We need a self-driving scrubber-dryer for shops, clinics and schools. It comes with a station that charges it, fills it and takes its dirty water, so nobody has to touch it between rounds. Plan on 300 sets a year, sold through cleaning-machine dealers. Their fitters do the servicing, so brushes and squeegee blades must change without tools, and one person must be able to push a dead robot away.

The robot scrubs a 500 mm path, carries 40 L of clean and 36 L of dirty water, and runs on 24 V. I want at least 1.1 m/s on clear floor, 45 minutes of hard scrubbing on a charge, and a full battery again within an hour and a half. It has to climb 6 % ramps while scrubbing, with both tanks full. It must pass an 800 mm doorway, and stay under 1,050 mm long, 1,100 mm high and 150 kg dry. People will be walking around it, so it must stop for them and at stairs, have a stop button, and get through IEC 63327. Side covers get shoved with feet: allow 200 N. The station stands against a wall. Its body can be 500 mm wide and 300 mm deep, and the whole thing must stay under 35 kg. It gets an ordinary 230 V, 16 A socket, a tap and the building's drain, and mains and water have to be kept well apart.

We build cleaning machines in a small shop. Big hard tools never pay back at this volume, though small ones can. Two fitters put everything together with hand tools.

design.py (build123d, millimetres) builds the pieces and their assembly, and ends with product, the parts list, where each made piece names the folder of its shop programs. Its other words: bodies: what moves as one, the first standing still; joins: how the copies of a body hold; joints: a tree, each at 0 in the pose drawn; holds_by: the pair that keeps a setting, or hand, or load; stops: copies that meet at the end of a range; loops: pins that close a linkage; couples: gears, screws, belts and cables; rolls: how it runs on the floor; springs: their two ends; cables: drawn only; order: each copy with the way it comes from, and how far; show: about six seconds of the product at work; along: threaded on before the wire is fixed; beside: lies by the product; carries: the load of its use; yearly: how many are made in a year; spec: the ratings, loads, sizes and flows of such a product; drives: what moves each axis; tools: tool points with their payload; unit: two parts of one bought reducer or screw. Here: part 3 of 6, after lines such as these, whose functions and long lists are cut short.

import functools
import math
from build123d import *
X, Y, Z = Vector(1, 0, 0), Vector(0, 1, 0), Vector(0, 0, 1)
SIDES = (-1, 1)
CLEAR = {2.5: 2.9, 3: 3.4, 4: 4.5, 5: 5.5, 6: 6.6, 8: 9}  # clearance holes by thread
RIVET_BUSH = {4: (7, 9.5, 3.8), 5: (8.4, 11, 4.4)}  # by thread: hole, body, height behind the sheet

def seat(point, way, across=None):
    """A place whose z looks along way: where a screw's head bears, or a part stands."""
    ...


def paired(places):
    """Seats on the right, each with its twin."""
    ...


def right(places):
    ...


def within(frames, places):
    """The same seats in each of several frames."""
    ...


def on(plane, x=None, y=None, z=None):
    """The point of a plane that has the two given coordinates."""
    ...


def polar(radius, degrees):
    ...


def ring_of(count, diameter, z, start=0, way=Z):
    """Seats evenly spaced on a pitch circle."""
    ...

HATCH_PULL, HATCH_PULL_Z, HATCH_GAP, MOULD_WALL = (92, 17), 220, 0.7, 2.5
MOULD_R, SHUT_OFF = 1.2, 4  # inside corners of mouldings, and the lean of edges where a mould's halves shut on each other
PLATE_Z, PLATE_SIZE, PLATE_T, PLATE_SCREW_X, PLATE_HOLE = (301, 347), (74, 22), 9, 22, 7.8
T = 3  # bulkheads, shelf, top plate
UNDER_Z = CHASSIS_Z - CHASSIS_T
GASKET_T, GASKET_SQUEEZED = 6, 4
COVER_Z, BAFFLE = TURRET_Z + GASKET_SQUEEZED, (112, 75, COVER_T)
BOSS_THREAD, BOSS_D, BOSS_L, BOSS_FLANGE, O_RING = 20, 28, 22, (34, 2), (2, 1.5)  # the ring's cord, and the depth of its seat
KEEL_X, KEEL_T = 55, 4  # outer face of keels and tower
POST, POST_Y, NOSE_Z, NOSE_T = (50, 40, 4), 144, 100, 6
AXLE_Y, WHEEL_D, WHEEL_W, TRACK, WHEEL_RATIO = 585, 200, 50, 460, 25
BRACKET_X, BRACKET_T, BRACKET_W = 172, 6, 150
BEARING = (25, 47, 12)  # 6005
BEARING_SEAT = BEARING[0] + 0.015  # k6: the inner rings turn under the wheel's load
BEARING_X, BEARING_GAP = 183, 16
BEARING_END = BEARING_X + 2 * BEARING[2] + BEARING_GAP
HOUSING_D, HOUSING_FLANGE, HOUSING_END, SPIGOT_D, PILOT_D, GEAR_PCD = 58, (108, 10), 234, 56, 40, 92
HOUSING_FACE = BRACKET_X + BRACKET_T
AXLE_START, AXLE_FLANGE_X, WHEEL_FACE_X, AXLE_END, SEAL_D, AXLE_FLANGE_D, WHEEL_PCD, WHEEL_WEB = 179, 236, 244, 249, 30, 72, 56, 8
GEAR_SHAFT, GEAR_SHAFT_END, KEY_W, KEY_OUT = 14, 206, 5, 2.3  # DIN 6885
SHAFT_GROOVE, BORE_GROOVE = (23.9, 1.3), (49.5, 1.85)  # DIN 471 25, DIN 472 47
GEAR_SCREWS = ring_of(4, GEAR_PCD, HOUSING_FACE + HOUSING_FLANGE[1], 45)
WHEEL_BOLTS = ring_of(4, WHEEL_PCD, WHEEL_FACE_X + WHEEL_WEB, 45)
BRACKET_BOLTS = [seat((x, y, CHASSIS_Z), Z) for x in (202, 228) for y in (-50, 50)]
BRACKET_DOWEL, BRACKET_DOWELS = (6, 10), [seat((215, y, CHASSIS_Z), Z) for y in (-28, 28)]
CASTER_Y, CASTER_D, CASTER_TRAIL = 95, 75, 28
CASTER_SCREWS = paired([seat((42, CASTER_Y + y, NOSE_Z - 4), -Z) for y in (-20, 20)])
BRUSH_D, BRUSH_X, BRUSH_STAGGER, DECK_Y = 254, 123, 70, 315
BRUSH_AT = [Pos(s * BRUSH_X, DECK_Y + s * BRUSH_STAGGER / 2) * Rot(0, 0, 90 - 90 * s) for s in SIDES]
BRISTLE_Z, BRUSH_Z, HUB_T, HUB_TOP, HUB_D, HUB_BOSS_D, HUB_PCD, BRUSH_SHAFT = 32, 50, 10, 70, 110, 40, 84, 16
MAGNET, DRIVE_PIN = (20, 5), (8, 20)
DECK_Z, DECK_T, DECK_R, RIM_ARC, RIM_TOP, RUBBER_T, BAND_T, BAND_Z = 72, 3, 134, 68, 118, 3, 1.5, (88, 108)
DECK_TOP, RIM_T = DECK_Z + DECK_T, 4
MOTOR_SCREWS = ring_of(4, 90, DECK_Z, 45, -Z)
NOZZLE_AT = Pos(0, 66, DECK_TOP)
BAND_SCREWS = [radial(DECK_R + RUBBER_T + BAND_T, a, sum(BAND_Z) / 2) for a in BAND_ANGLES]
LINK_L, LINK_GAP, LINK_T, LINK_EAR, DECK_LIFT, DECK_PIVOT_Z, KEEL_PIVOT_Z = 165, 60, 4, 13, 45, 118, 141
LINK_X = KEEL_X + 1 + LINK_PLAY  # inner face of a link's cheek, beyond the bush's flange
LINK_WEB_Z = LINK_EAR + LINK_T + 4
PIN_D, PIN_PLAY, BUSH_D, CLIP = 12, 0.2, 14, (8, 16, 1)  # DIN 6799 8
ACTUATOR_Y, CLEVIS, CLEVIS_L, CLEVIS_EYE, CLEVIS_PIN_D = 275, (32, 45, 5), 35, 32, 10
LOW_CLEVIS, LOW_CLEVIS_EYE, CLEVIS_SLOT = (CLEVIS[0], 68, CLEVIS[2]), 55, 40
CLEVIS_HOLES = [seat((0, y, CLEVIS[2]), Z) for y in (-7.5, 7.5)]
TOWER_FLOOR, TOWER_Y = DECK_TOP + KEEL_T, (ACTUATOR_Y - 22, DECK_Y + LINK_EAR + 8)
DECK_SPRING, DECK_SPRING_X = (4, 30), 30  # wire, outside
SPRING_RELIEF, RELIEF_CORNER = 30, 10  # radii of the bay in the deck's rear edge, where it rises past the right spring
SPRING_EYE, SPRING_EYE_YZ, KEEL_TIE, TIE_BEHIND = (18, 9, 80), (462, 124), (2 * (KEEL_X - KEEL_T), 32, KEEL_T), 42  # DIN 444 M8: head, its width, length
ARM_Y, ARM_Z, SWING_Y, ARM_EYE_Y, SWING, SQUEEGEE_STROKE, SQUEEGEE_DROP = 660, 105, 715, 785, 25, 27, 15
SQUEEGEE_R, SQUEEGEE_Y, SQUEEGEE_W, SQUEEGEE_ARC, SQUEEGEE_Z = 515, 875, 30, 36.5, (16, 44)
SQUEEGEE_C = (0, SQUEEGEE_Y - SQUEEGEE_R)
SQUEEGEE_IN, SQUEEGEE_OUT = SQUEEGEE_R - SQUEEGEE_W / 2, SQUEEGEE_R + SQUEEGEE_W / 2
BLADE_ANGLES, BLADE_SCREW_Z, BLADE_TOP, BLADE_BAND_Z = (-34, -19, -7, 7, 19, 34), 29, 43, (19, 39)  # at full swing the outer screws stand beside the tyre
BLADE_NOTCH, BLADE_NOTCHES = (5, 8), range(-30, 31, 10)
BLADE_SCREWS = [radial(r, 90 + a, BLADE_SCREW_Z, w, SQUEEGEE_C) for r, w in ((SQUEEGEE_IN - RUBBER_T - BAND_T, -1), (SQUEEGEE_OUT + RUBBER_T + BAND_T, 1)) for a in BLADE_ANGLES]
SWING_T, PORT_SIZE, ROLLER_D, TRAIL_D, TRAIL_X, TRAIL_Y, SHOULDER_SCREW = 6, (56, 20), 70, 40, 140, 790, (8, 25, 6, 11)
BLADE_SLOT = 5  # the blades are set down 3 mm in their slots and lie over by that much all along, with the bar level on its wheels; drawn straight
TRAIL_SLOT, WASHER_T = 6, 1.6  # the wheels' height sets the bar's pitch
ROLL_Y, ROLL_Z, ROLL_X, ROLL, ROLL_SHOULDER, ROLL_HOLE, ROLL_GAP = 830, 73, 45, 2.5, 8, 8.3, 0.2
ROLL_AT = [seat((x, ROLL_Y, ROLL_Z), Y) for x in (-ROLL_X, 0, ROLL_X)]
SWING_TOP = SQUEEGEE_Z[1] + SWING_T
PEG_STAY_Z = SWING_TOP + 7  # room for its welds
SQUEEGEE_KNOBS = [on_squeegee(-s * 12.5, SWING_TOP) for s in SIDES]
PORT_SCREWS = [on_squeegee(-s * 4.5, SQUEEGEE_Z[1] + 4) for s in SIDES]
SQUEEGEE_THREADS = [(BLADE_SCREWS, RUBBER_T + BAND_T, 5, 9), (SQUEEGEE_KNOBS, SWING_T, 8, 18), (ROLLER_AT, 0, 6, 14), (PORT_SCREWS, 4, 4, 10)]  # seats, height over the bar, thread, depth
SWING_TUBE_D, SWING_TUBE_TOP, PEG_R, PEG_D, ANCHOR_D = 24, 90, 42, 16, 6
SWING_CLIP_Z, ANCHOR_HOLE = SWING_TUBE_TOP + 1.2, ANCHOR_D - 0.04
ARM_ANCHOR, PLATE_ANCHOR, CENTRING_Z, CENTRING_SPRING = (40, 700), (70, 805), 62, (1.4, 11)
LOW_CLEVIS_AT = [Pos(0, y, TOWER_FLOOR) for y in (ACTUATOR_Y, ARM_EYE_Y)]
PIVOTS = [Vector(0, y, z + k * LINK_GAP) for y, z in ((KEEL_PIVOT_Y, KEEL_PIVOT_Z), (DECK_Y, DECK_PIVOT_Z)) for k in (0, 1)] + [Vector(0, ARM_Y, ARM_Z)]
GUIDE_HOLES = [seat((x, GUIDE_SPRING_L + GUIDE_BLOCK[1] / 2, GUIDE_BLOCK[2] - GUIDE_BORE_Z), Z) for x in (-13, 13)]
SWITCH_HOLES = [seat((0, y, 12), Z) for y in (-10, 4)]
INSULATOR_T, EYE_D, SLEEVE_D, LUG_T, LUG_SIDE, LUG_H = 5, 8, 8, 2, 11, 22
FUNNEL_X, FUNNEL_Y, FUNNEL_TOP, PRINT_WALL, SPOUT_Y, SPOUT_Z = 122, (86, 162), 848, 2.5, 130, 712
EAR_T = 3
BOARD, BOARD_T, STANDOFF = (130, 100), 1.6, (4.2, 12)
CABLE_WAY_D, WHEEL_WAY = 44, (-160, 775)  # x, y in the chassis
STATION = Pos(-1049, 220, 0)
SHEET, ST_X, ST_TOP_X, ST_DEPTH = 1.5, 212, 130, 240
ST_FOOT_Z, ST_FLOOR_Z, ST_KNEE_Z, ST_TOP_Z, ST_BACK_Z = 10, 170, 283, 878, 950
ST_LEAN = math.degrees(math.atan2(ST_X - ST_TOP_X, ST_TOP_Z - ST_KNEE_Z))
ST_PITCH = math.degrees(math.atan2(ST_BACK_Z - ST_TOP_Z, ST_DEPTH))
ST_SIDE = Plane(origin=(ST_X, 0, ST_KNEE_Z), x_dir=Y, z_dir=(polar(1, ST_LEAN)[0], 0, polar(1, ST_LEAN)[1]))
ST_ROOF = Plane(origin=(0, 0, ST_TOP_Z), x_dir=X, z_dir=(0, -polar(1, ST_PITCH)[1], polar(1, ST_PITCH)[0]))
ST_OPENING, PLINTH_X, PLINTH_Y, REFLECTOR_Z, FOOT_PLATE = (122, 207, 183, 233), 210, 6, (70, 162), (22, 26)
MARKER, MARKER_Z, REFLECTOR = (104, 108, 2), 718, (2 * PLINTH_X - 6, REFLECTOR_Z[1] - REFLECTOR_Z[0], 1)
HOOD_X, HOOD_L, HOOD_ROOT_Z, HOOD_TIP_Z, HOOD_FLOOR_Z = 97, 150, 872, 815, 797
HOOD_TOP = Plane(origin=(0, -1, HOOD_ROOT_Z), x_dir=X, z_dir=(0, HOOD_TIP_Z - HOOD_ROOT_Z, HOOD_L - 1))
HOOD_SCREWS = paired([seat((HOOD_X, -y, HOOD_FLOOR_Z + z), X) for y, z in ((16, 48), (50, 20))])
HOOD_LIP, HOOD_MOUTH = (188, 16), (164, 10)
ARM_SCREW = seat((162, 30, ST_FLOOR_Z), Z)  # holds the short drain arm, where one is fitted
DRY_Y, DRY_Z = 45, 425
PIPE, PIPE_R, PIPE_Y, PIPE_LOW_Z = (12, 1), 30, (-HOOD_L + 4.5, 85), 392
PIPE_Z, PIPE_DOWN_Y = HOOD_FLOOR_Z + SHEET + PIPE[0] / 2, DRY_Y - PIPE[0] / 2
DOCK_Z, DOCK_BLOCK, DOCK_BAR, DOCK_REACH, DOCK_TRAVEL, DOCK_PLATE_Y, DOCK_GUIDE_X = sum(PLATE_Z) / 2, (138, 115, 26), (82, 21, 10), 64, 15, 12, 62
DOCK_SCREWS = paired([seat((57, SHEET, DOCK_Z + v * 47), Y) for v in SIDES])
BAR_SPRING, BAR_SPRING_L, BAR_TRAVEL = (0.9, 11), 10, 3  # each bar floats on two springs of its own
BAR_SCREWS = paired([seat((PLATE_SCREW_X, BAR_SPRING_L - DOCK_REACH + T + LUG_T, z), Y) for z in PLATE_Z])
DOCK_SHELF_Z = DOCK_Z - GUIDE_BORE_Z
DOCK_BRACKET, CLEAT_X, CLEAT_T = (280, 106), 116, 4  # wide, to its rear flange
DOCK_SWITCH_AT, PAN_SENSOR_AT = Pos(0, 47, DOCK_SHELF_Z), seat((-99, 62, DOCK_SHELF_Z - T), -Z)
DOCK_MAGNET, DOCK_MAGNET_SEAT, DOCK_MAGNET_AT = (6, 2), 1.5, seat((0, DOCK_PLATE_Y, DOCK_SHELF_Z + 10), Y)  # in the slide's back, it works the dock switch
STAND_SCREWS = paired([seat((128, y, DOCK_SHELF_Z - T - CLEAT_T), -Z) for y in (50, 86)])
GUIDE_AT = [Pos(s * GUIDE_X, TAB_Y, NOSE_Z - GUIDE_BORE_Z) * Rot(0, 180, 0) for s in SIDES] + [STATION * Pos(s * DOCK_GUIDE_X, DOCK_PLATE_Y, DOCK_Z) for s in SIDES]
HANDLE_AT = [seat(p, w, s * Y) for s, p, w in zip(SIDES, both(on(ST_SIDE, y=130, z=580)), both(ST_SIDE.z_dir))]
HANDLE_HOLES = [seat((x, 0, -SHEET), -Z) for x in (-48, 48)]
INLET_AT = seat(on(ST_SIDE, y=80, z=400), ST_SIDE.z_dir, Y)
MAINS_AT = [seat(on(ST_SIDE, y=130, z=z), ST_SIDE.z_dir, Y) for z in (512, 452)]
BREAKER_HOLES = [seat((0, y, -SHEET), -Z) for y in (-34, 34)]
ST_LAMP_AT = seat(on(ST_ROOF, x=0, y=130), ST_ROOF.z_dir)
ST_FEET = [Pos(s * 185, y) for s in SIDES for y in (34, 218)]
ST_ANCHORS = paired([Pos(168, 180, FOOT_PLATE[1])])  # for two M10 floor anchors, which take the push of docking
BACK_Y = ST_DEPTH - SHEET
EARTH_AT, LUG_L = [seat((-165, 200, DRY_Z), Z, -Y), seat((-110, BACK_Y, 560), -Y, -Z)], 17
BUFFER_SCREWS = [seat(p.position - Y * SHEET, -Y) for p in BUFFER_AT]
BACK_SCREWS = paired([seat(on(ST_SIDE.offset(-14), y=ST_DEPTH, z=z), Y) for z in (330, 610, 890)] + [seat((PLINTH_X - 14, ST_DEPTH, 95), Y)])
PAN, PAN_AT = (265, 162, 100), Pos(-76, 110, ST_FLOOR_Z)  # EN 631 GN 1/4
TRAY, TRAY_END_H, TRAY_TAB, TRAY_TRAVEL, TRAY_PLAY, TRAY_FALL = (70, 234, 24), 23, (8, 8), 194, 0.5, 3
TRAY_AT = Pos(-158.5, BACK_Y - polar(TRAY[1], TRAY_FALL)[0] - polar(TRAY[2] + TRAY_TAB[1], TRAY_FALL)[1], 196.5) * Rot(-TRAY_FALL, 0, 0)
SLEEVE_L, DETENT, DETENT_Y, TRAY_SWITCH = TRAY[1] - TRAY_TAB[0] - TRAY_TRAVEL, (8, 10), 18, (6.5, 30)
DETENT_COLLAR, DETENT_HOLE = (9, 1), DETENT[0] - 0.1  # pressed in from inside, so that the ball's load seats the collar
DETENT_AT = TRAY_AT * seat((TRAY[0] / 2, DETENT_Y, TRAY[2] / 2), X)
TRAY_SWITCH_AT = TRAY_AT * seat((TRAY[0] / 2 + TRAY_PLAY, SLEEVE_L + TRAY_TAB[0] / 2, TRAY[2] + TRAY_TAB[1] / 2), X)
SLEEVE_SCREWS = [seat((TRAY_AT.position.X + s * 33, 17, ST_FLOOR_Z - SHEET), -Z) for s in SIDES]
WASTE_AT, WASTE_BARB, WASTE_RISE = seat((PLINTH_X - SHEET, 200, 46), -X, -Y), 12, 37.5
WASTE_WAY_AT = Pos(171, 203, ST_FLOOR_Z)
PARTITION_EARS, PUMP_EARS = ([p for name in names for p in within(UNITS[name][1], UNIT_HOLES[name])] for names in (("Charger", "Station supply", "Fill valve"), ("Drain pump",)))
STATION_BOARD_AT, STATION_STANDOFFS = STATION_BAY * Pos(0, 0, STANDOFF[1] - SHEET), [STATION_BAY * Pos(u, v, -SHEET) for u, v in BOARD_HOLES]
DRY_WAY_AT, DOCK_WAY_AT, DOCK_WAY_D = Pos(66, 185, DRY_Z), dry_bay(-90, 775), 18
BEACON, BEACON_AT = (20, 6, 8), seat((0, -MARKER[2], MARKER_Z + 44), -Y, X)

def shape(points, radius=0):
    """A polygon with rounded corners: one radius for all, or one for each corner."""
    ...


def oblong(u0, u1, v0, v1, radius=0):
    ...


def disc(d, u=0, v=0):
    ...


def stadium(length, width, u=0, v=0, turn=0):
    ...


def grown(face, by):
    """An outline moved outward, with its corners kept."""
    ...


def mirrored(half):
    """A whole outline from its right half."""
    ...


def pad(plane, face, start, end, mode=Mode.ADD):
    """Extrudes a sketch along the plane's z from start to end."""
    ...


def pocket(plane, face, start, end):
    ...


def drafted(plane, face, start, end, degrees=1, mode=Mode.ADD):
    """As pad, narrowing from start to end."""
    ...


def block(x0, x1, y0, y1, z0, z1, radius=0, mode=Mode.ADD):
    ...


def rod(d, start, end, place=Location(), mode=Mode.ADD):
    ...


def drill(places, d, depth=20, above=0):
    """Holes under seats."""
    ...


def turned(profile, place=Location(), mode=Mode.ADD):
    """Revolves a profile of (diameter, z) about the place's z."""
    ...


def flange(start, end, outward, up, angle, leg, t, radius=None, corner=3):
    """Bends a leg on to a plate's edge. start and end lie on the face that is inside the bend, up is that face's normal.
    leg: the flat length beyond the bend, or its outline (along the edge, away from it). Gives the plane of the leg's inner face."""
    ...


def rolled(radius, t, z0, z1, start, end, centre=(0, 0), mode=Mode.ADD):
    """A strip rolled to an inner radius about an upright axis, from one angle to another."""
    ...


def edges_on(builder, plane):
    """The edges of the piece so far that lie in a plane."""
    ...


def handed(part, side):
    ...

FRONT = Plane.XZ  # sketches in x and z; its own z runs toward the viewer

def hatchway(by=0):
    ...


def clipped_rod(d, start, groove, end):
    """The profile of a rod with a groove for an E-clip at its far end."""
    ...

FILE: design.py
def make_tank_gasket():
    with BuildPart() as gasket:
        pad(Plane.XY, hatchway(18), COVER_Z - GASKET_T, COVER_Z)
        pocket(Plane.XY, hatchway(2), COVER_Z - GASKET_T, COVER_Z)
    return gasket.part


# ---------------------------------------------------------------- wheel drives
def make_drive_bracket():
    x, t, half, axle = BRACKET_X, BRACKET_T, BRACKET_W / 2, WHEEL_D / 2
    radius = 1.5 * t
    top = UNDER_Z - t - radius
    with BuildPart() as bracket:
        pad(Plane.YZ, shape(mirrored([(48, axle - 54), (half, axle + 30), (half, top)]), [20, 40, 0, 0, 40, 20]), x, x + t)
        flange((x + t, -half, top), (x + t, half, top), Z, X, 90, 58, t, radius, 8)
        axis = seat((0, 0, axle), X, Y)
        rod(SPIGOT_D + 0.4, x, x + t, axis, Mode.SUBTRACT)
        drill(within([axis], GEAR_SCREWS), CLEAR[6])
        drill(BRACKET_BOLTS, CLEAR[8], 12)
        drill(BRACKET_DOWELS, BRACKET_DOWEL[0] - 0.02, 12)
    return bracket.part


def housing_outside():
    flange_d, back = HOUSING_FLANGE[0], HOUSING_FACE + HOUSING_FLANGE[1]
    return [(SPIGOT_D - 1, BRACKET_X + 0.5), (SPIGOT_D, BRACKET_X + 1), (SPIGOT_D, HOUSING_FACE), (flange_d - 1, HOUSING_FACE), (flange_d, HOUSING_FACE + 0.5),
            (flange_d, back - 0.5), (flange_d - 1, back), (HOUSING_D, back), (HOUSING_D, HOUSING_END - 1), (HOUSING_D - 2, HOUSING_END)]


def housing_inside():
    return [(BEARING[1] + 2, HOUSING_END), (BEARING[1], HOUSING_END - 1), (BEARING[1], BEARING_X), (PILOT_D, BEARING_X), (PILOT_D, BRACKET_X + 1), (PILOT_D + 1, BRACKET_X + 0.5)]


def make_housing():
    with BuildPart() as housing:
        turned(housing_outside() + housing_inside())
        rod(BORE_GROOVE[0], BEARING_END, BEARING_END + BORE_GROOVE[1], mode=Mode.SUBTRACT)
        drill(GEAR_SCREWS, CLEAR[6], HOUSING_FLANGE[1])
    return housing.part


def axle_outside():
    d = BEARING_SEAT
    return [(d - 2, AXLE_START), (d, AXLE_START + 1), (d, BEARING_END), (SEAL_D - 1.5, BEARING_END), (SEAL_D, BEARING_END + 2), (SEAL_D, AXLE_FLANGE_X),
            (AXLE_FLANGE_D - 1, AXLE_FLANGE_X), (AXLE_FLANGE_D, AXLE_FLANGE_X + 0.5), (AXLE_FLANGE_D, WHEEL_FACE_X - 0.5), (AXLE_FLANGE_D - 1, WHEEL_FACE_X),
            (PILOT_D - 0.05, WHEEL_FACE_X), (PILOT_D - 0.05, AXLE_END - 1), (PILOT_D - 2, AXLE_END)]


def axle_inside():
    return [(19, AXLE_END), (19, GEAR_SHAFT_END + 3), (GEAR_SHAFT, GEAR_SHAFT_END + 3), (GEAR_SHAFT, AXLE_START + 0.5), (GEAR_SHAFT + 1, AXLE_START)]


def keyway(bore, start, end, mode=Mode.SUBTRACT, play=0):
    block(0, bore / 2 + KEY_OUT - 6 * play, -KEY_W / 2 + play / 5, KEY_W / 2 - play / 5, start, end, mode=mode)


def make_axle():
    with BuildPart() as axle:
        turned(axle_outside() + axle_inside())
        pocket(Plane.XY, disc(BEARING[0] + 1) - disc(SHAFT_GROOVE[0]), BEARING_X - SHAFT_GROOVE[1], BEARING_X)
        keyway(GEAR_SHAFT, AXLE_START, GEAR_SHAFT_END + 3)
        drill(WHEEL_BOLTS, 8, 20)
    return axle.part


SPACERS = {"inner": (31, BEARING[0] + 0.2), "outer": (BEARING[1] - 0.1, 42)}  # outside, bore


def make_ring(outside, bore, length):
    with BuildPart() as ring:
        pad(Plane.XY, disc(outside) - disc(bore), 0, length)
    return ring.part


def deck_outline():
    with BuildSketch(mode=Mode.PRIVATE) as outline:
        with Locations([p.position for p in BRUSH_AT]):
            Circle(DECK_R)
        fillet(outline.vertices().filter_by(lambda v: abs(v.X) < 40), 60)
        with Locations(eye := (DECK_SPRING_X, SPRING_EYE_YZ[0])):
            Circle(SPRING_RELIEF, mode=Mode.SUBTRACT)
        fillet(outline.vertices().sort_by_distance((*eye, 0))[:2], RELIEF_CORNER)
    return outline.sketch.face()


def make_deck():
    with BuildPart() as deck:
        pad(Plane.XY, deck_outline(), DECK_Z, DECK_TOP)
        drill([p * Pos(0, 0, DECK_TOP) for p in BRUSH_AT], 50.4)
        drill(within(BRUSH_AT, MOTOR_SCREWS), CLEAR[6])
        drill(within(BRUSH_AT, [NOZZLE_AT]), 8.4)
        drill(within(LOW_CLEVIS_AT[:1], CLEVIS_HOLES), CLEAR[5], 20)  # for the tips of the clevis screws
    return deck.part


def make_rim():
    with BuildPart() as rim:
        rolled(DECK_R - RIM_T, RIM_T, DECK_TOP, RIM_TOP, -RIM_ARC, RIM_ARC)
        drill(BAND_SCREWS, 4, 10)
    return rim.part


def make_splash_skirt():
    with BuildPart() as skirt:
        rolled(DECK_R, RUBBER_T, 4, RIM_TOP + 8, -RIM_ARC, RIM_ARC)
        drill(BAND_SCREWS, CLEAR[4], 10)
    return skirt.part


def make_skirt_band():
    with BuildPart() as band:
        rolled(DECK_R + RUBBER_T, BAND_T, *BAND_Z, -RIM_ARC + 2, RIM_ARC - 2)
        drill(BAND_SCREWS, CLEAR[4], 10, 1)
    return band.part


def make_tower_base():
    """Spaces the deck's two cheeks, and takes the actuator."""
    half = KEEL_X - KEEL_T
    with BuildPart() as base:
        block(-half, half, *TOWER_Y, DECK_TOP, TOWER_FLOOR, 2)
        drill(within(LOW_CLEVIS_AT[:1], CLEVIS_HOLES), 4, 10)
    return base.part


def make_tower_cheek():
    """One of two plates on the deck that take both links."""
    (front, back), top = TOWER_Y, DECK_PIVOT_Z + LINK_GAP + LINK_EAR + 1
    with BuildPart() as cheek:
        outline = shape([(front, DECK_TOP), (back, DECK_TOP), (back, top), (back - 40, top), (back - 46, DECK_TOP + 38), (front, DECK_TOP + 18)], [0, 0, 12, 12, 12, 8])
        pad(Plane.YZ, outline, -KEEL_T / 2, KEEL_T / 2)
        drill([seat(p, X) for p in PIVOTS[2:4]], PIN_D + PIN_PLAY, 5, 5)
    return cheek.part


def make_link():
    """About its pivot on the keels; the web lies on top."""
    t, half, ear, web = LINK_T, LINK_X - LINK_T, LINK_EAR, (54, 100)
    under = LINK_WEB_Z
    cheek = oblong(0, web[1] - web[0], 0, 8) + stadium(LINK_L + 2 * ear, 2 * ear, LINK_L / 2 - web[0], ear + 4)
    with BuildPart() as link:
        block(-half, half, -web[1], -web[0], under, under + t)
        for s in SIDES:
            flange((s * half, -web[0], under), (s * half, -web[1], under), s * X, -Z, 90, cheek.faces()[0], t)
        drill([seat((0, -y, 0), X) for y in (0, LINK_L)], BUSH_D, 100, 100)
    return link.part


def pin_profile(d, grip):
    """Half of a pin with a groove for an E-clip at each end, from its middle."""
    groove = grip / 2 + CLIP[2] + 0.05
    return [(d, grip / 2), (CLIP[0], grip / 2), (CLIP[0], groove), (d, groove), (d, groove + 2), (d - 2, groove + 3)]


def make_pin(d, grip):
    half = pin_profile(d, grip)
    with BuildPart() as pin:
        turned([(0, -half[-1][1]), *((a, -z) for a, z in half[::-1]), *half, (0, half[-1][1])])
    return pin.part


def clevis_eye(slot):
    d = CLEVIS_PIN_D + 0.1
    return stadium(d + slot, d, 0, LOW_CLEVIS_EYE - slot / 2, 90) if slot else disc(d, 0, CLEVIS_EYE)


def make_clevis(slot):
    """Cut from channel. The lower ones are slotted, so that deck and squeegee float on the floor."""
    w, h, wall = LOW_CLEVIS if slot else CLEVIS
    with BuildPart() as clevis:
        block(-w / 2, w / 2, -CLEVIS_L / 2, CLEVIS_L / 2, 0, h)
        block(-w / 2 + wall, w / 2 - wall, -CLEVIS_L, CLEVIS_L, wall, h, mode=Mode.SUBTRACT)
        pocket(Plane.YZ, clevis_eye(slot), -w, w)
        drill(CLEVIS_HOLES, CLEAR[4])
    return clevis.part


def hub_outside():
    face = BRUSH_Z + HUB_T
    return [(HUB_D - 2, BRUSH_Z), (HUB_D, BRUSH_Z + 1), (HUB_D, face - 0.5), (HUB_D - 1, face), (HUB_BOSS_D, face), (HUB_BOSS_D, HUB_TOP - 1), (HUB_BOSS_D - 2, HUB_TOP)]


HUB_PINS, HUB_MAGNETS = ring_of(3, HUB_PCD, BRUSH_Z + HUB_T), ring_of(3, HUB_PCD - 8, BRUSH_Z, 60, -Z)


def make_hub():
    with BuildPart() as hub:
        turned([*hub_outside(), (BRUSH_SHAFT + 1, HUB_TOP), (BRUSH_SHAFT, HUB_TOP - 0.5), (BRUSH_SHAFT, BRUSH_Z)])
        keyway(BRUSH_SHAFT, BRUSH_Z, HUB_TOP)
        drill(HUB_PINS, DRIVE_PIN[0] - 0.04, HUB_T)
        drill(HUB_MAGNETS, MAGNET[0] + 0.1, MAGNET[1])
    return hub.part


def make_lift_arm():
    t, half, front, back = LINK_T, LINK_X - LINK_T, ARM_Y + 24, ARM_EYE_Y + 22
    length, u, v = back - front, ARM_Y - front, ARM_Z - TOWER_FLOOR - t
    cheek = shape([(0, 0), (length, 0), (length, 20), (u + 16, v + LINK_EAR), (u - LINK_EAR, v + LINK_EAR), (u - LINK_EAR, v - LINK_EAR), (0, v - LINK_EAR)], [0, 0, 6, 20, 12, 12, 3])
    with BuildPart() as arm:
        block(-half, half, front, back, DECK_TOP, TOWER_FLOOR)
        for s in SIDES:
            flange((s * half, front, TOWER_FLOOR), (s * half, back, TOWER_FLOOR), s * X, Z, 90, cheek, t)
        drill([seat(PIVOTS[4], X)], BUSH_D, 100, 100)
        drill([Pos(0, SWING_Y, TOWER_FLOOR)], SWING_TUBE_D + 0.2)
        drill([Pos(0, SWING_Y + PEG_R, TOWER_FLOOR)], PEG_D + 0.2)
        drill(within(LOW_CLEVIS_AT[1:], CLEVIS_HOLES), 4, 10)
        drill(paired([Pos(*ARM_ANCHOR, TOWER_FLOOR)]), ANCHOR_HOLE)
    return arm.part


def swing_pin_profile():
    return clipped_rod(PIN_D, SQUEEGEE_Z[1], SWING_CLIP_Z, SWING_CLIP_Z + 4)


def make_swing_pin():
    profile = swing_pin_profile()
    with BuildPart() as pin:
        turned([(0, profile[0][1]), *profile, (0, profile[-1][1])])
    return pin.part


def make_swing_peg():
    with BuildPart() as peg:
        rod(PEG_D, SQUEEGEE_Z[1], TOWER_FLOOR)
    return peg.part


def make_peg_stay():
    """Ties the foot of the peg to the swing tube."""
    with BuildPart() as stay:
        pad(Plane.XY, stadium(PEG_R + 34, 38, 0, SWING_Y + PEG_R / 2 - 2, 90), PEG_STAY_Z, PEG_STAY_Z + SWING_T)
        drill([Pos(0, SWING_Y, DECK_Z)], SWING_TUBE_D + 0.2, 30)
        drill([Pos(0, SWING_Y + PEG_R, DECK_Z)], PEG_D + 0.2, 30)
    return stay.part

def make_swing_plate():
    t, half, back = SWING_T, ROLL_X + 15, ROLL_Y - 2.5 * SWING_T
    outline = mirrored([(22, SWING_Y - 20), (PLATE_ANCHOR[0] + 16, PLATE_ANCHOR[1]), (PLATE_ANCHOR[0] + 6, back)])
    with BuildPart() as plate:
        pad(Plane.XY, shape(outline, [18, 10, 4, 4, 10, 18]), SQUEEGEE_Z[1], SWING_TOP)
        flange((-half, back, SWING_TOP), (half, back, SWING_TOP), Y, Z, 90, 28, t, 1.5 * t, 5)
        drill([Pos(0, SWING_Y, SWING_TOP)], PIN_D + 0.2)
        with BuildSketch(mode=Mode.PRIVATE) as arc:  # the arm's peg stands in it, and ends the swing
            SlotArc(CenterArc((0, SWING_Y), PEG_R, 90 - SWING + 0.7, 2 * SWING - 1.4, mode=Mode.PRIVATE), PEG_D + 1.1)
        pocket(Plane.XY, arc.sketch.face(), SQUEEGEE_Z[1], SWING_TOP)
        drill(paired([Pos(*PLATE_ANCHOR, SWING_TOP)]), ANCHOR_HOLE)
        drill(ROLL_AT, SHOULDER_SCREW[2], t)
    return plate.part


def make_squeegee_carrier():
    """Rolls on the swing plate's middle screw, so that both wheels stay on the floor. The knobs clamp the bar in slots that are open to the rear: a snag pulls it out."""
    t, half, edge, front, knob = SWING_T, ROLL_X + 30, TRAIL_X - 2.5 * SWING_T, ROLL_Y + ROLL_GAP + 2.5 * SWING_T, SQUEEGEE_KNOBS[1].position
    back, notch = knob.Y + 12, SQUEEGEE_Y - 16
    outline = mirrored([(95, front), (95, TRAIL_Y - 15), (edge, TRAIL_Y - 15), (edge, TRAIL_Y + 25), (edge + 10, front), (edge + 10, back), (66, back), (52, notch)])
    rise = ROLL_X * polar(1, ROLL)[1] - (ROLL_HOLE - SHOULDER_SCREW[0]) / 2
    with BuildPart() as carrier:
        pad(Plane.XY, shape(outline, [8, 5, 0, 0, 10, 5, 5, 5, 5, 5, 5, 10, 0, 0, 5, 8]), SQUEEGEE_Z[1], SWING_TOP)
        flange((-half, front, SWING_TOP), (half, front, SWING_TOP), -Y, Z, 90, 28, t, 1.5 * t, 5)
        for s in SIDES:
            flange((s * edge, TRAIL_Y - 15, SQUEEGEE_Z[1]), (s * edge, TRAIL_Y + 15, SQUEEGEE_Z[1]), s * X, -Z, 90, 28, t, 1.5 * t, 5)
            pocket(Plane.XY, stadium(40 + CLEAR[8], CLEAR[8], s * knob.X, knob.Y + 20, 90), SQUEEGEE_Z[1], SWING_TOP)
            pocket(FRONT, stadium(ROLL_HOLE + 2 * rise, ROLL_HOLE, s * ROLL_X, ROLL_Z, 90), -ROLL_Y, -front)
        pocket(FRONT, disc(ROLL_HOLE - 0.1, 0, ROLL_Z), -ROLL_Y, -front)
        pocket(Plane.YZ, stadium(CLEAR[6] + TRAIL_SLOT, CLEAR[6], TRAIL_Y, TRAIL_D / 2, 90), -TRAIL_X, TRAIL_X)
    return carrier.part


def squeegee_strip(radius, t, z0, z1, short=0):
    return rolled(radius, t, z0, z1, 90 - SQUEEGEE_ARC + short, 90 + SQUEEGEE_ARC - short, SQUEEGEE_C)


def make_squeegee():
    with BuildPart() as body:
        squeegee_strip(SQUEEGEE_IN, SQUEEGEE_W, *SQUEEGEE_Z)
        pocket(Plane.XY, stadium(*PORT_SIZE, 0, SQUEEGEE_Y), *SQUEEGEE_Z)
        for seats, over, thread, depth in SQUEEGEE_THREADS:
            drill(seats, thread, over + depth)
    return body.part


def make_blade(rear):
    """The front blade is notched to let the water in; the rear one wipes."""
    with BuildPart() as blade:
        squeegee_strip(SQUEEGEE_OUT if rear else SQUEEGEE_IN - RUBBER_T, RUBBER_T, 0, BLADE_TOP)
        for screw in BLADE_SCREWS[6 * rear:6 * rear + 6]:
            upright = Plane(origin=screw.position, x_dir=Z, z_dir=Plane(screw).z_dir)
            pocket(upright, stadium(CLEAR[5] + BLADE_SLOT, CLEAR[5], BLADE_SLOT / 2), 0, -6)
        for angle in [] if rear else BLADE_NOTCHES:
            block_at = Pos(*SQUEEGEE_C) * Rot(0, 0, angle)
            pocket(block_at, oblong(-BLADE_NOTCH[0] / 2, BLADE_NOTCH[0] / 2, SQUEEGEE_IN - 6, SQUEEGEE_IN + 2), 0, BLADE_NOTCH[1])
    return blade.part


def make_blade_band(rear):
    with BuildPart() as band:
        squeegee_strip(SQUEEGEE_OUT + RUBBER_T if rear else SQUEEGEE_IN - RUBBER_T - BAND_T, BAND_T, *BLADE_BAND_Z, 1)
        drill(BLADE_SCREWS[6 * rear:6 * rear + 6], CLEAR[5], 6, 1)
    return band.part


def make_suction_port():
    z, w = SQUEEGEE_Z[1], PRINT_WALL
    with BuildPart() as port:
        pad(Plane.XY, stadium(98, 28, 0, SQUEEGEE_Y - 0.5), z, z + 4)
        for inset, mode in ((0, Mode.ADD), (w, Mode.SUBTRACT)):
            mouth = stadium(PORT_SIZE[0] + 2 * (w - inset), PORT_SIZE[1] + 2 * (w - inset), 0, SQUEEGEE_Y)
            neck = stadium(32.5 - 2 * inset, 32 - 2 * inset, 0, SQUEEGEE_Y)
            pad(Plane.XY, mouth, z, z + 4, mode)
            loft([Plane.XY.offset(z + 4) * mouth, Plane.XY.offset(z + 26) * neck], ruled=True, mode=mode)
            pad(Plane.XY, neck, z + 26, z + 50, mode)
        drill(PORT_SCREWS, CLEAR[4], 4)
    return port.part


# ---------------------------------------------------------------- station
def station_half(z):
    return on(ST_SIDE, y=0, z=z).X


def dock_windows(by):
    length, height, _ = DOCK_BAR
    return [oblong(-length / 2 - by, length / 2 + by, z - height / 2 - by, z + height / 2 + by, 3 + by) for z in PLATE_Z]


def make_station_front():
    """Front and roof in one."""
    t, angle = SHEET, 90 - ST_PITCH
    setback = 2 * t * math.tan(math.radians(angle / 2))
    top, slope = ST_TOP_Z - setback, math.hypot(ST_DEPTH, ST_BACK_Z - ST_TOP_Z) - setback
    half, narrow = station_half(top), station_half(top) - station_half(ST_BACK_Z)
    with BuildPart() as front:
        pad(FRONT, shape(mirrored([(ST_X, ST_FLOOR_Z), (ST_X, ST_KNEE_Z), (half, top)])), 0, -t)
        flange((-half, t, top), (half, t, top), Z, Y, angle, shape([(0, 0), (2 * half, 0), (2 * half - narrow, slope), (narrow, slope)]), t)
        x0, x1, z0, z1 = ST_OPENING
        for window in (oblong(x0, x1, z0, z1, 1), oblong(-x1, -x0, z0, z1, 1), *dock_windows(3), disc(PIPE[0] + 0.4, 0, PIPE_Z),
                       stadium(BEACON[0] + 0.4, BEACON[1] + 0.4, 0, BEACON_AT.position.Z)):
            pocket(FRONT, window, 0, -t)
        drill(DOCK_SCREWS, CLEAR[4], t)
        drill([ST_LAMP_AT], 16.2, t)
    return front.part


def make_station_side(side):
    t, back = SHEET, BACK_Y - 2 * SHEET
    setback = 2 * t * math.tan(math.radians(ST_LEAN / 2))
    knee = ST_KNEE_Z - setback

    def height(y):
        """Up the leaning part to just under the roof."""
        return (on(ST_ROOF.offset(-t - 0.1), x=0, y=y).Z - ST_KNEE_Z) / polar(1, ST_LEAN)[0] - setback

    width = back - t
    with BuildPart() as wall:
        pad(Plane.YZ, oblong(t, back, ST_FLOOR_Z, knee), ST_X - t, ST_X)
        outline = shape([(0, 0), (width, 0), (width, height(back)), (0, height(t))], [0, 0, 0, 2])
        leaning = flange((ST_X - t, t, knee), (ST_X - t, back, knee), Z, -X, ST_LEAN, outline, t)
        flange(leaning.from_local_coords((width, 14)), leaning.from_local_coords((width, height(back) - 14)), Y, -ST_SIDE.z_dir, 90, 22, t)
        drill(right(BACK_SCREWS[:6]), 3.3, 5)
        drill(within(HANDLE_AT[1:], HANDLE_HOLES), CLEAR[5], t)
        if side < 0:
            drill(within(MAINS_AT[:1], BREAKER_HOLES), CLEAR[4], t)
        drill([INLET_AT] if side > 0 else MAINS_AT, 16.5, t)
    return handed(wall.part, side)


def make_plinth():
    t, top, half, back = SHEET, ST_FLOOR_Z - SHEET, PLINTH_X - 2 * SHEET, BACK_Y - 2 * SHEET
    with BuildPart() as plinth:
        pad(FRONT, shape(mirrored([(29, ST_FOOT_Z + 9), (38, ST_FOOT_Z), (half, ST_FOOT_Z), (half, top)])), -PLINTH_Y, -PLINTH_Y - t)
        for s in SIDES:
            flange((s * half, PLINTH_Y + t, ST_FOOT_Z), (s * half, PLINTH_Y + t, top), s * X, Y, 90, back - PLINTH_Y - 2 * t, t, corner=0)
            flange((s * (PLINTH_X - t), back, FOOT_PLATE[1] + 10), (s * (PLINTH_X - t), back, top - 10), Y, -s * X, 90, 22, t)
        drill(BACK_SCREWS[6:], 3.3, 5)
        drill([WASTE_AT], BOSS_THREAD + 0.5, t)
    return plinth.part


def make_station_floor():
    with BuildPart() as floor:
        block(-ST_X, ST_X, 0, BACK_Y - 1, ST_FLOOR_Z - SHEET, ST_FLOOR_Z, 2)
        pocket(PAN_AT, oblong(-PAN[0] / 2 + 9, PAN[0] / 2 - 9, -PAN[1] / 2 + 9, PAN[1] / 2 - 9, 20), -SHEET, 0)
        drill([WASTE_WAY_AT], CABLE_WAY_D, SHEET)
        drill(right(STAND_SCREWS), 12, 0, DOCK_SHELF_Z)  # for the screwdriver
        drill(SLEEVE_SCREWS, 4.8, SHEET)
        drill([ARM_SCREW], 3.3, SHEET)
        drill(PUMP_EARS, 4, EAR_T + SHEET)
    return floor.part


def make_foot_plate():
    with BuildPart() as plate:
        block(-PLINTH_X + SHEET, PLINTH_X - SHEET, PLINTH_Y + SHEET, BACK_Y - 4, *FOOT_PLATE, 4)
        block(-140, 140, 40, 214, *FOOT_PLATE, 20, Mode.SUBTRACT)
        drill(ST_FEET, 8, 0, 40)
        drill(ST_ANCHORS, 11)
        drill([Pos(p.position.X, p.position.Y, FOOT_PLATE[1]) for p in SLEEVE_SCREWS], 10)  # for the screwdriver
    return plate.part


def make_station_back():
    top = on(ST_ROOF.offset(-SHEET - 0.5), x=0, y=BACK_Y).Z
    with BuildPart() as back:
        pad(FRONT, shape(mirrored([(ST_X, ST_FOOT_Z), (ST_X, ST_KNEE_Z), (station_half(top), top)]), 2), -BACK_Y, -ST_DEPTH)
        for z in (*range(450, 520, 16), *range(860, 910, 16)):  # the charger's cooling air
            pocket(FRONT, stadium(140, 6, 0, z), -BACK_Y, -ST_DEPTH)
        drill(BACK_SCREWS, 4.8, SHEET)
        drill(EARTH_AT[1:], 4, SHEET)
        drill(BUFFER_SCREWS, CLEAR[8], SHEET)
    return back.part


def make_partition():
    t, low, top = SHEET, DRY_Z + SHEET, on(ST_ROOF.offset(-SHEET - 0.1), x=0, y=DRY_Y).Z
    half, narrow = (on(ST_SIDE.offset(-t), y=0, z=z).X for z in (low, top))
    with BuildPart() as partition:
        pad(FRONT, shape(mirrored([(half, low), (narrow, top)])), -DRY_Y, -DRY_Y - t)
        flange((-half, DRY_Y + t, low), (half, DRY_Y + t, low), -Z, Y, 90, BACK_Y - DRY_Y - 5 * t, t)
        drill(PARTITION_EARS, 4, EAR_T + t)
        drill(EARTH_AT[:1], 4, t)
        drill(STATION_STANDOFFS, STANDOFF[0], 0, t)
        drill([DRY_WAY_AT], CABLE_WAY_D, t)
        drill([DOCK_WAY_AT], DOCK_WAY_D, t)
    return partition.part


def make_partition_strip():
    """Closes the partition's gap along the back panel; drawn as it is squeezed round the flanges of the sides."""
    bend, inner = BACK_Y - 2 * SHEET, BACK_Y - SHEET
    with BuildPart() as strip:
        for start, end, short in ((BACK_Y - 11, bend, 0.1), (bend, inner, SHEET + 0.1), (inner, BACK_Y, 24)):
            half = [(on(ST_SIDE.offset(-SHEET), y=0, z=z).X - short, z) for z in (DRY_Z, DRY_Z + 8)]
            pad(FRONT, shape(mirrored(half)), -start, -end)
    return strip.part


def make_fill_pipe():
    corners = [(0, PIPE_Y[0], PIPE_Z), (0, PIPE_DOWN_Y, PIPE_Z), (0, PIPE_DOWN_Y, PIPE_LOW_Z), (0, PIPE_Y[1], PIPE_LOW_Z)]
    with BuildPart() as pipe:
        with BuildLine() as path:
            FilletPolyline(*corners, radius=PIPE_R)
        with BuildSketch(Plane(origin=corners[0], z_dir=Y)):
            Circle(PIPE[0] / 2)
            Circle(PIPE[0] / 2 - PIPE[1], mode=Mode.SUBTRACT)
        sweep(path=path.line)
    return pipe.part


def make_cleat():
    """Welded into the corner of front and side; it takes the push of docking in its own plane."""
    half = on(ST_SIDE.offset(-SHEET), y=0, z=DOCK_SHELF_Z - T).X
    with BuildPart() as cleat:
        pad(Plane.XY, oblong(CLEAT_X, half, SHEET, DOCK_BRACKET[1], [0, 0, 0, 8]), -CLEAT_T / 2, CLEAT_T / 2)
        drill([Pos(p.position.X, p.position.Y) for p in right(STAND_SCREWS)], CLEAR[5], CLEAT_T, CLEAT_T)
    return cleat.part


def make_tray():
    """Open at its rear, where it runs off into the pan; two tabs there end its travel."""
    (w, length, h), (tab, rise), t = TRAY, TRAY_TAB, SHEET
    half, top = w / 2 - 2 * t, h - 2 * t
    side = shape([(0, 0), (length, 0), (length, top + rise), (length - tab, top + rise), (length - tab, top), (0, top)], [0, 0, 1, 1, 0, 4])
    with BuildPart() as tray:
        block(-half, half, 0, length, 0, t)
        for s in SIDES:
            flange((s * half, 0, t), (s * half, length, t), s * X, Z, 90, side, t)
        drill([TRAY_AT.inverse() * Pos(Plane(TRAY_AT).y_dir * TRAY_TRAVEL) * DETENT_AT], 4.5, t)  # the detent's ball drops in
    return tray.part


def make_tray_end():
    half = TRAY[0] / 2 - SHEET
    with BuildPart() as end:
        pad(FRONT, oblong(-half, half, SHEET, TRAY_END_H, [SHEET + 0.5, SHEET + 0.5, 0, 0]), 0, -SHEET)
    return end.part


def make_tray_sleeve():
    """Guides the tray, and carries its detent and switch; its top leans on the cabinet's front."""
    (w, _, h), (x, _, z), wall = TRAY, TRAY_AT.position, 6
    half = w / 2 + TRAY_PLAY
    with BuildPart() as sleeve:
        pad(TRAY_AT, oblong(-half - wall, half + 12, -10, SLEEVE_L), -wall, h + 16)
        pad(TRAY_AT, oblong(half, half + 12, 0, SLEEVE_L + 12), h - 6, h + 16)
        for place in SLEEVE_SCREWS:
            block(place.position.X - 7, place.position.X + 7, SHEET, 27, ST_FLOOR_Z, z - wall)
        split(bisect_by=FRONT.offset(-SHEET), keep=Keep.BOTTOM)
        pocket(TRAY_AT, oblong(-half, half, -10, SLEEVE_L), -0.1, h + TRAY_PLAY)
        drill([DETENT_AT], DETENT_HOLE, 0, 20)
        drill([DETENT_AT], DETENT_COLLAR[0] + 0.4, 0, TRAY_PLAY + DETENT_COLLAR[1])
        drill([TRAY_SWITCH_AT], TRAY_SWITCH[0] + 0.2, 0, 20)
        drill(SLEEVE_SCREWS, 3.4, 18)
    return sleeve.part


def make_spout():
    """The hood's underside, welded to the front; it carries the fill pipe."""
    t, half, z = SHEET, HOOD_X - 3 * SHEET, HOOD_FLOOR_Z
    cheek = shape([(0, 0), (HOOD_L - 4, 0), (HOOD_L - 4, 9), (0, HOOD_ROOT_Z - z - 16)], [0, 0, 2, 0])
    with BuildPart() as spout:
        block(-half, half, -HOOD_L + 4, 0, z, z + t)
        for s in SIDES:
            flange((s * half, 0, z + t), (s * half, -HOOD_L + 4, z + t), s * X, Z, 90, cheek, t)
        drill(HOOD_SCREWS, 2.8, 5)
    return spout.part


def make_hood_lip():
    (width, high), tip = HOOD_LIP, HOOD_L - 4
    with BuildPart() as lip:
        pad(FRONT, oblong(-width / 2, width / 2, HOOD_FLOOR_Z, HOOD_FLOOR_Z + high, 2), tip, tip + SHEET)
        pocket(FRONT, stadium(*HOOD_MOUTH, 0, PIPE_Z), tip, tip + SHEET)
    return lip.part


def make_hood():
    t, half = SHEET, HOOD_X - 2 * SHEET
    root, along, down = HOOD_TOP.origin, -HOOD_TOP.y_dir, -HOOD_TOP.z_dir
    length = (Vector(0, -HOOD_L, HOOD_TIP_Z) - root).length
    start = root + down * 2 * t

    def flat(y, z):
        return (Vector(0, y, z) - start).dot(along), (Vector(0, y, z) - start).dot(down)

    cheek = shape([(4, 0), (length, 0), flat(-HOOD_L + 1, HOOD_FLOOR_Z + 1), flat(-1, HOOD_FLOOR_Z + 1), flat(-1, HOOD_ROOT_Z - 12)], [0, 0, 2, 2, 0])
    with BuildPart() as hood:
        pad(HOOD_TOP, oblong(-half, half, -length, -4), 0, -t)
        for s in SIDES:
            a = root + down * t + X * s * half
            flange(a + along * 4, a + along * length, s * X, down, 90, Pos(-4, 0) * cheek, t)
        drill(HOOD_SCREWS, 4, t)
    return hood.part


def make_plain_plate(width, height, t):
    with BuildPart() as plate:
        block(-width / 2, width / 2, -height / 2, height / 2, 0, t, 1)
    return plate.part


def make_marker():
    blank = make_plain_plate(*MARKER)
    with BuildPart() as marker:
        add(blank)
        pocket(Plane.XY, stadium(BEACON[0] + 0.4, BEACON[1] + 0.4, 0, BEACON_AT.position.Z - MARKER_Z), 0, MARKER[2])
    return marker.part


def dock_hollow():
    w, h, depth = DOCK_BLOCK
    with BuildPart(mode=Mode.PRIVATE) as hollow:
        drafted(FRONT, grown(oblong(-w / 2, w / 2, DOCK_Z - h / 2, DOCK_Z + h / 2, 10), -MOULD_WALL), 0, depth - MOULD_WALL, 1.5)
        fillet(hollow.faces().sort_by(Axis.Y)[0].edges(), 1.5)
        for place in DOCK_SCREWS:
            drafted(place, disc(7.8), MOULD_WALL - depth - SHEET, -SHEET, 1, Mode.SUBTRACT)
            drafted(place, disc(3), -SHEET, MOULD_WALL - depth - SHEET, 0.6)
        for window in dock_windows(4):
            pad(FRONT, window, depth - MOULD_WALL, depth)
    return hollow.part


def make_dock_block():
    w, h, depth = DOCK_BLOCK
    with BuildPart() as dock:
        drafted(FRONT, oblong(-w / 2, w / 2, DOCK_Z - h / 2, DOCK_Z + h / 2, 10), 0, depth, 1.5)
        fillet(dock.faces().sort_by(Axis.Y)[0].edges(), 4)
        add(dock_hollow(), mode=Mode.SUBTRACT)
    return dock.part


def slide_pockets(by, mouth, floor, degrees):
    """One behind each bar."""
    with BuildPart(mode=Mode.PRIVATE) as pockets:
        for window in dock_windows(by):
            drafted(FRONT, window, mouth, floor, degrees)
        fillet(edges_on(pockets, FRONT.offset(floor)), 1)
    return pockets.part


def slide_hollows():
    return slide_pockets(-1.1, -DOCK_PLATE_Y, DOCK_REACH - BAR_SPRING_L - T, 0.6)


def magnet_seat():
    return rod(DOCK_MAGNET[0] + 0.1, -DOCK_MAGNET_SEAT, 0, DOCK_MAGNET_AT, Mode.PRIVATE)


def make_dock_slide():
    """Carries both bars through the block."""
    with BuildPart() as slide:
        pad(FRONT, oblong(-DOCK_GUIDE_X - 12, DOCK_GUIDE_X + 12, DOCK_Z - 40, DOCK_Z + 40, 8), T - DOCK_PLATE_Y, -DOCK_PLATE_Y)
        for window in dock_windows(1.4):
            drafted(FRONT, window, T - DOCK_PLATE_Y, DOCK_REACH - BAR_TRAVEL, 0.6)
        fillet(slide.faces().filter_by(Plane.XZ).sort_by(Axis.Y)[-2].inner_wires().edges(), MOULD_R)
        add(slide_pockets(-1.6, DOCK_REACH - BAR_TRAVEL, DOCK_REACH - BAR_SPRING_L, 1), mode=Mode.SUBTRACT)
        add(slide_hollows(), mode=Mode.SUBTRACT)
        fillet(slide.faces().sort_by(Axis.Y)[-1].inner_wires().edges(), T)
        drill(BAR_SCREWS, SLEEVE_D + 0.3, LUG_T + T)
        drill(paired([seat((DOCK_GUIDE_X, DOCK_PLATE_Y - T, DOCK_Z), -Y)]), CLEAR[5], T)
        add(magnet_seat(), mode=Mode.SUBTRACT)
    return slide.part


def make_dock_bar():
    length, height, t = DOCK_BAR
    with BuildPart() as bar:
        block(-length / 2, length / 2, -height / 2, height / 2, 0, t, 3)
        chamfer(bar.faces().sort_by(Axis.Z)[-1].edges(), 1)
        drill([seat((s * PLATE_SCREW_X, 0, 0), -Z) for s in SIDES], 5, PLATE_HOLE)
    return bar.part


def make_dock_bracket():
    """Lies across both cleats; its front edge ends the slide's travel."""
    half, back, top = DOCK_BRACKET[0] / 2, DOCK_BRACKET[1], DOCK_SHELF_Z
    with BuildPart() as bracket:
        pad(Plane.XY, oblong(-half, half, DOCK_PLATE_Y + DOCK_TRAVEL, back, [4, 4, 0, 0]), top - T, top)
        flange((-half, back, top), (half, back, top), Y, Z, 90, 16, T)
        drill(STAND_SCREWS + [STATION.inverse() * p for p in within(GUIDE_AT[2:], GUIDE_HOLES)], RIVET_BUSH[5][0], 40)
        drill(within([DOCK_SWITCH_AT], SWITCH_HOLES), 3, 20)
        drill([PAN_SENSOR_AT], 16.5, T)
    return bracket.part


# ---------------------------------------------------------------- standard parts
HEADS = {"ISO4762": {5: (8.5, 5), 6: (10, 6), 8: (13, 8)}, "ISO7380": {4: (7.6, 2.2), 5: (9.5, 2.75), 6: (10.5, 3.3), 8: (14, 4.4)},
         "ISO7045": {2.5: (5, 2.1), 3: (5.6, 2.4)}, "TAPPING": {3.5: (6.6, 2.9), 4.2: (8, 3.3)}}


@functools.cache
def make_screw(kind, d, length):
    head, high = HEADS[kind][d]
    crown = [(head, high - 0.4), (head - 0.8, high)] if kind == "ISO4762" else [(head, high / 5), (head * 0.8, high * 0.65), (head / 2, high)]
    with BuildPart() as screw:
        turned([(0, -length), (d - 1, -length), (d, -length + 0.5), (d, 0), (head, 0), *crown, (0, high)])
        pocket(Plane.XY, shape([polar(d * 0.33, a) for a in range(0, 360, 60)]), high / 2, high)
    return screw.part


def make_rod(d, length):
    with BuildPart() as pin:
        turned([(0, 0), (d * 0.9, 0), (d, d / 20), (d, length - d / 20), (d * 0.9, length), (0, length)])
    return pin.part


def make_clip():
    groove, outside, t = CLIP
    with BuildPart() as clip:
        pad(Plane.XY, disc(outside) - disc(groove) - shape([(0, 3.5), (outside, 3.5), (outside, -3.5), (0, -3.5)]), 0, t)
    return clip.part


def make_circlip(outside, bore, t):
    with BuildPart() as clip:
        pad(Plane.XY, disc(outside) - disc(bore) - oblong(0, outside, -2, 2), 0, t)
    return clip.part


def make_bearing_ring(outside, bore):
    with BuildPart() as ring:
        pad(Plane.XY, disc(outside) - disc(bore), 0, BEARING[2])
        chamfer(ring.edges().filter_by(GeomType.CIRCLE), 0.5)
    return ring.part


def make_bush(length):
    with BuildPart() as bush:
        turned([(PIN_D + 0.08, 1), (20, 1), (20, 0), (BUSH_D, 0), (BUSH_D, -length), (PIN_D + 0.08, -length)])
    return bush.part


def make_bushing(d, leads=()):
    """With leads, it has a membrane that they pierce."""
    with BuildPart() as bushing:
        turned([(d - 5, 1), (d - 3, 2), (d + 6, 2), (d + 6, 0), (d, 0), (d, -4), (d + 1.4, -4), (d - 2, -8), (d - 5, -8)])
        if leads:
            rod(d - 4, -1, 1)
        for lead, x, y in leads:
            drill([Pos(x, y, 1)], lead + 0.4, 3, 1)
    return bushing.part


def make_anchor(length, neck):
    with BuildPart() as anchor:
        turned([(0, 0), (ANCHOR_D, 0), (ANCHOR_D, neck - 1), (3.9, neck - 1), (3.9, neck + 1), (ANCHOR_D, neck + 1), (ANCHOR_D, length), (0, length)])
    return anchor.part


def make_rivet_bush(thread, t):
    hole, body, high = RIVET_BUSH[thread]
    with BuildPart() as bush:
        turned([(thread, 0), (hole, 0), (hole, -t), (body, -t), (body, -t - high), (thread, -t - high)])
    return bush.part


def make_lock_nut(thread, across, hexagon_h, high):
    with BuildPart() as nut:
        pad(Plane.XY, hexagon(across), 0, hexagon_h)
        rod(0.94 * across, hexagon_h, high)
        rod(thread, 0, high, mode=Mode.SUBTRACT)
    return nut.part


def make_pad(d, high):
    with BuildPart() as foot:
        turned([(0, 0), (d, 0), (d - 2, -high), (0, -high)])
    return foot.part


def make_o_ring(bore):
    with BuildPart() as ring:
        Torus((bore + O_RING[0]) / 2, O_RING[0] / 2)
    return ring.part


def make_shoulder_screw(length):
    d, _, thread, tip = SHOULDER_SCREW
    with BuildPart() as screw:
        turned([(0, -tip), (thread, -tip), (thread, 0), (d - 0.03, 0), (d - 0.03, length), (13, length), (13, length + 5.5), (0, length + 5.5)])
        pocket(Plane.XY, shape([polar(2.3, a) for a in range(0, 360, 60)]), length + 2, length + 6)
    return screw.part


def make_knob(thread, length):
    with BuildPart() as knob:
        rod(thread, -length, 0)
        rod(max(2.2 * thread, 16), 0, 12)
        pad(Plane.XY, shape([polar(thread * (2.9 if k % 2 else 1.7), k * 36) for k in range(10)], 2.5), 12, 22)
    return knob.part


def make_thumb_screw(thread, length, high):
    """Knurled: DIN 464 with a collar, DIN 653 without."""
    with BuildPart() as screw:
        rod(thread, -length, 0)
        rod(2 * thread, 0, high)
        rod(4 * thread, high - (thread + 3) / 2, high)
        chamfer(screw.edges().filter_by(GeomType.CIRCLE).group_by(SortBy.RADIUS)[-1], 0.4)
    return screw.part


def make_eye_bolt():
    head, width, length = SPRING_EYE
    with BuildPart() as bolt:
        turned([(0, -length), (7, -length), (8, 0.5 - length), (8, 0), (0, 0)])
        pad(Plane.YZ, disc(head), -width / 2, width / 2)
        pocket(Plane.YZ, disc(8), -width, width)
    return bolt.part


def hexagon(across):
    return shape([polar(across / math.sqrt(3), a) for a in range(0, 360, 60)])


GEARMOTOR = {"encoder": (4, 22), "brake": (22, 50), "stator": (50, 112), "gearbox": (112, BRACKET_X)}
RELEASE_LEVER = 68


def make_gearbox():
    start, end = GEARMOTOR["gearbox"]
    with BuildPart() as case:
        rod(62, start, end - 12)
        block(-40, 40, -40, 40, end - 12, end, 6)
        rod(PILOT_D - 0.03, end, end + 5)
        rod(44, start + 6, end - 12, mode=Mode.SUBTRACT)
        rod(GEAR_SHAFT + 0.05, end - 12, end + 5, mode=Mode.SUBTRACT)
        rod(8.05, start, start + 6, mode=Mode.SUBTRACT)
        drill(ring_of(4, GEAR_PCD, end, 45), 6, 12)
    return case.part


def make_gear_output():
    with BuildPart() as output:
        rod(42, 130, BRACKET_X - 12.05)
        rod(GEAR_SHAFT + 0.012, 130, GEAR_SHAFT_END)  # k6
        rod(8.5, 130, 142, mode=Mode.SUBTRACT)
        keyway(GEAR_SHAFT, GEAR_SHAFT_END - 24, GEAR_SHAFT_END - 2, Mode.ADD, 0.05)
    return output.part


def make_stator():
    start, end = GEARMOTOR["stator"]
    with BuildPart() as stator:
        block(-30, 30, -30, 30, start, end, 8)
        block(-10, 10, 30, 42, start + 6, start + 30, 2)  # keyed socket for phases and Hall sensors
        rod(34, start + 8, end - 8, mode=Mode.SUBTRACT)
        rod(8.05, start, end, mode=Mode.SUBTRACT)
    return stator.part


def make_rotor():
    start, end = GEARMOTOR["stator"]
    with BuildPart() as rotor:
        rod(33, start + 8.05, end - 8.05)
        rod(8, GEARMOTOR["encoder"][0] + 4, 141.5)
    return rotor.part


def make_motor_end(name, d):
    """Brake or encoder on the motor's rear shaft, each with its socket."""
    start, end = GEARMOTOR[name]
    with BuildPart() as case:
        rod(d, start, end)
        block(-6, 6, d / 2 - 3, d / 2 + 8, start + 3, start + 15, 1)
        if name == "brake":
            block(-4, 4, d / 2 - 3, RELEASE_LEVER, end - 9, end - 5)  # hand release
        rod(8.05, start + 3 * (name == "encoder"), end, mode=Mode.SUBTRACT)
    return case.part


def make_wheel_core():
    inner, outer, back = TRACK / 2 - WHEEL_W / 2, TRACK / 2 + WHEEL_W / 2, WHEEL_FACE_X + WHEEL_WEB
    with BuildPart() as core:
        turned([(0, AXLE_END + 1), (PILOT_D, AXLE_END + 1), (PILOT_D, WHEEL_FACE_X + 1), (PILOT_D + 2, WHEEL_FACE_X), (140, WHEEL_FACE_X), (150, inner), (164, inner), (164, outer), (146, outer), (140, back), (0, back)])
        drill(WHEEL_BOLTS, CLEAR[8])
        drill(ring_of(8, 110, back), 22)
    return core.part


def make_tyre():
    inner, outer = TRACK / 2 - WHEEL_W / 2, TRACK / 2 + WHEEL_W / 2
    with BuildPart() as tyre:
        pad(Plane.XY, disc(WHEEL_D) - disc(164), inner, outer)
        fillet(tyre.edges().filter_by(GeomType.CIRCLE).group_by(SortBy.RADIUS)[-1], 6)
    return tyre.part


def make_caster_plate():
    with BuildPart() as plate:
        block(-52, 52, CASTER_Y - 30, CASTER_Y + 30, NOSE_Z - 4, NOSE_Z, 8)
        turned([(0, NOSE_Z - 4), (16, NOSE_Z - 4), (16, 83.95), (26, 83.95), (26, 80), (0, 80)], Pos(0, CASTER_Y))
        drill(CASTER_SCREWS, CLEAR[6])
    return plate.part


def make_caster_fork():
    axle = (CASTER_Y + CASTER_TRAIL, CASTER_D / 2)
    cheek = shape([(CASTER_Y - 20, 86), (axle[0] - 12, axle[1] - 10), (axle[0] + 12, axle[1] - 10), (CASTER_Y + 24, 86)], [0, 8, 8, 0])
    with BuildPart() as fork:
        pad(Pos(0, CASTER_Y), disc(58) - disc(16.05), 84, NOSE_Z - 4.05)
        for s in SIDES:
            pad(Plane.YZ, cheek, s * 16, s * 19)
        rod(10, -22, 22, seat((0, *axle), X))
    return fork.part


def make_small_wheel(d, start, end, bore, hub=None):
    with BuildPart() as wheel:
        rod(d, start, end)
        fillet(wheel.edges().filter_by(GeomType.CIRCLE), 3)
        if hub:
            rod(18, *hub)
        rod(bore + 0.1, -50, 50, mode=Mode.SUBTRACT)
    return wheel.part


def make_brush_motor():
    z = DECK_TOP
    with BuildPart() as motor:
        block(-41, 41, -41, 41, z, z + 12, 8)
        turned([(22.1, DECK_Z + 0.5), (50, DECK_Z + 0.5), (50, z), (80, z), (80, z + 62), (76, z + 64), (76, z + 165), (66, z + 175), (0, z + 175),
                (0, z + 36), (40, z + 36), (40, z + 20), (22.1, z + 20)])
        rod(22.1, z, z + 20, mode=Mode.SUBTRACT)
        block(-10, 10, -8, 8, z + 175, z + 187, 2)  # keyed socket
        drill(ring_of(4, 90, z + 12, 45), 6, 12)
    return motor.part


def make_brush_shaft():
    with BuildPart() as shaft:
        turned([(0, BRUSH_Z + 0.3), (BRUSH_SHAFT - 0.02, BRUSH_Z + 0.3), (BRUSH_SHAFT - 0.02, HUB_TOP), (22, HUB_TOP), (22, DECK_TOP + 20.05), (39, DECK_TOP + 20.05), (39, DECK_TOP + 35.95), (0, DECK_TOP + 35.95)])
        keyway(BRUSH_SHAFT, BRUSH_Z + 2, HUB_TOP - 2, Mode.ADD, 0.05)
        rod(6, BRUSH_Z, BRUSH_Z + 18, mode=Mode.SUBTRACT)
    return shaft.part

def make_brush():
    with BuildPart() as brush:
        turned([(44, BRISTLE_Z), (236, BRISTLE_Z), (236, BRUSH_Z - 8), (224, BRUSH_Z), (146, BRUSH_Z), (142, BRUSH_Z - 6), (122, BRUSH_Z - 6), (118, BRUSH_Z), (44, BRUSH_Z)])
        turned([(140, 0), (BRUSH_D, 0), (230, BRISTLE_Z), (146, BRISTLE_Z)])  # the tufts, as one ring
        drill(ring_of(6, 132, BRUSH_Z, 30), 8, BRUSH_Z - BRISTLE_Z)  # the water falls through
        drill(HUB_PINS, DRIVE_PIN[0] + 0.4, 22)
        rod(HUB_D, BRUSH_Z - 1.5, BRUSH_Z, mode=Mode.SUBTRACT)
    return brush.part


def make_brush_plate():
    with BuildPart() as plate:
        pad(Plane.XY, disc(HUB_D) - disc(44), BRUSH_Z - 1.5, BRUSH_Z)
        drill(HUB_PINS, DRIVE_PIN[0] + 0.4, 22)
    return plate.part


def make_actuator():
    """About its upper eye, pointing down."""
    with BuildPart() as case:
        pad(Plane.YZ, stadium(40, 20, 0, -10, 90), -10.5, 10.5)
        block(-20, 20, -20, 60, -56, -24, 18)
        rod(30, -200, -56)
        rod(38, -140, -56, Pos(0, 41))
        rod(20.1, -200, -56, mode=Mode.SUBTRACT)
        rod(CLEVIS_PIN_D + 0.1, -20, 20, seat((0, 0, 0), X), Mode.SUBTRACT)
    return case.part
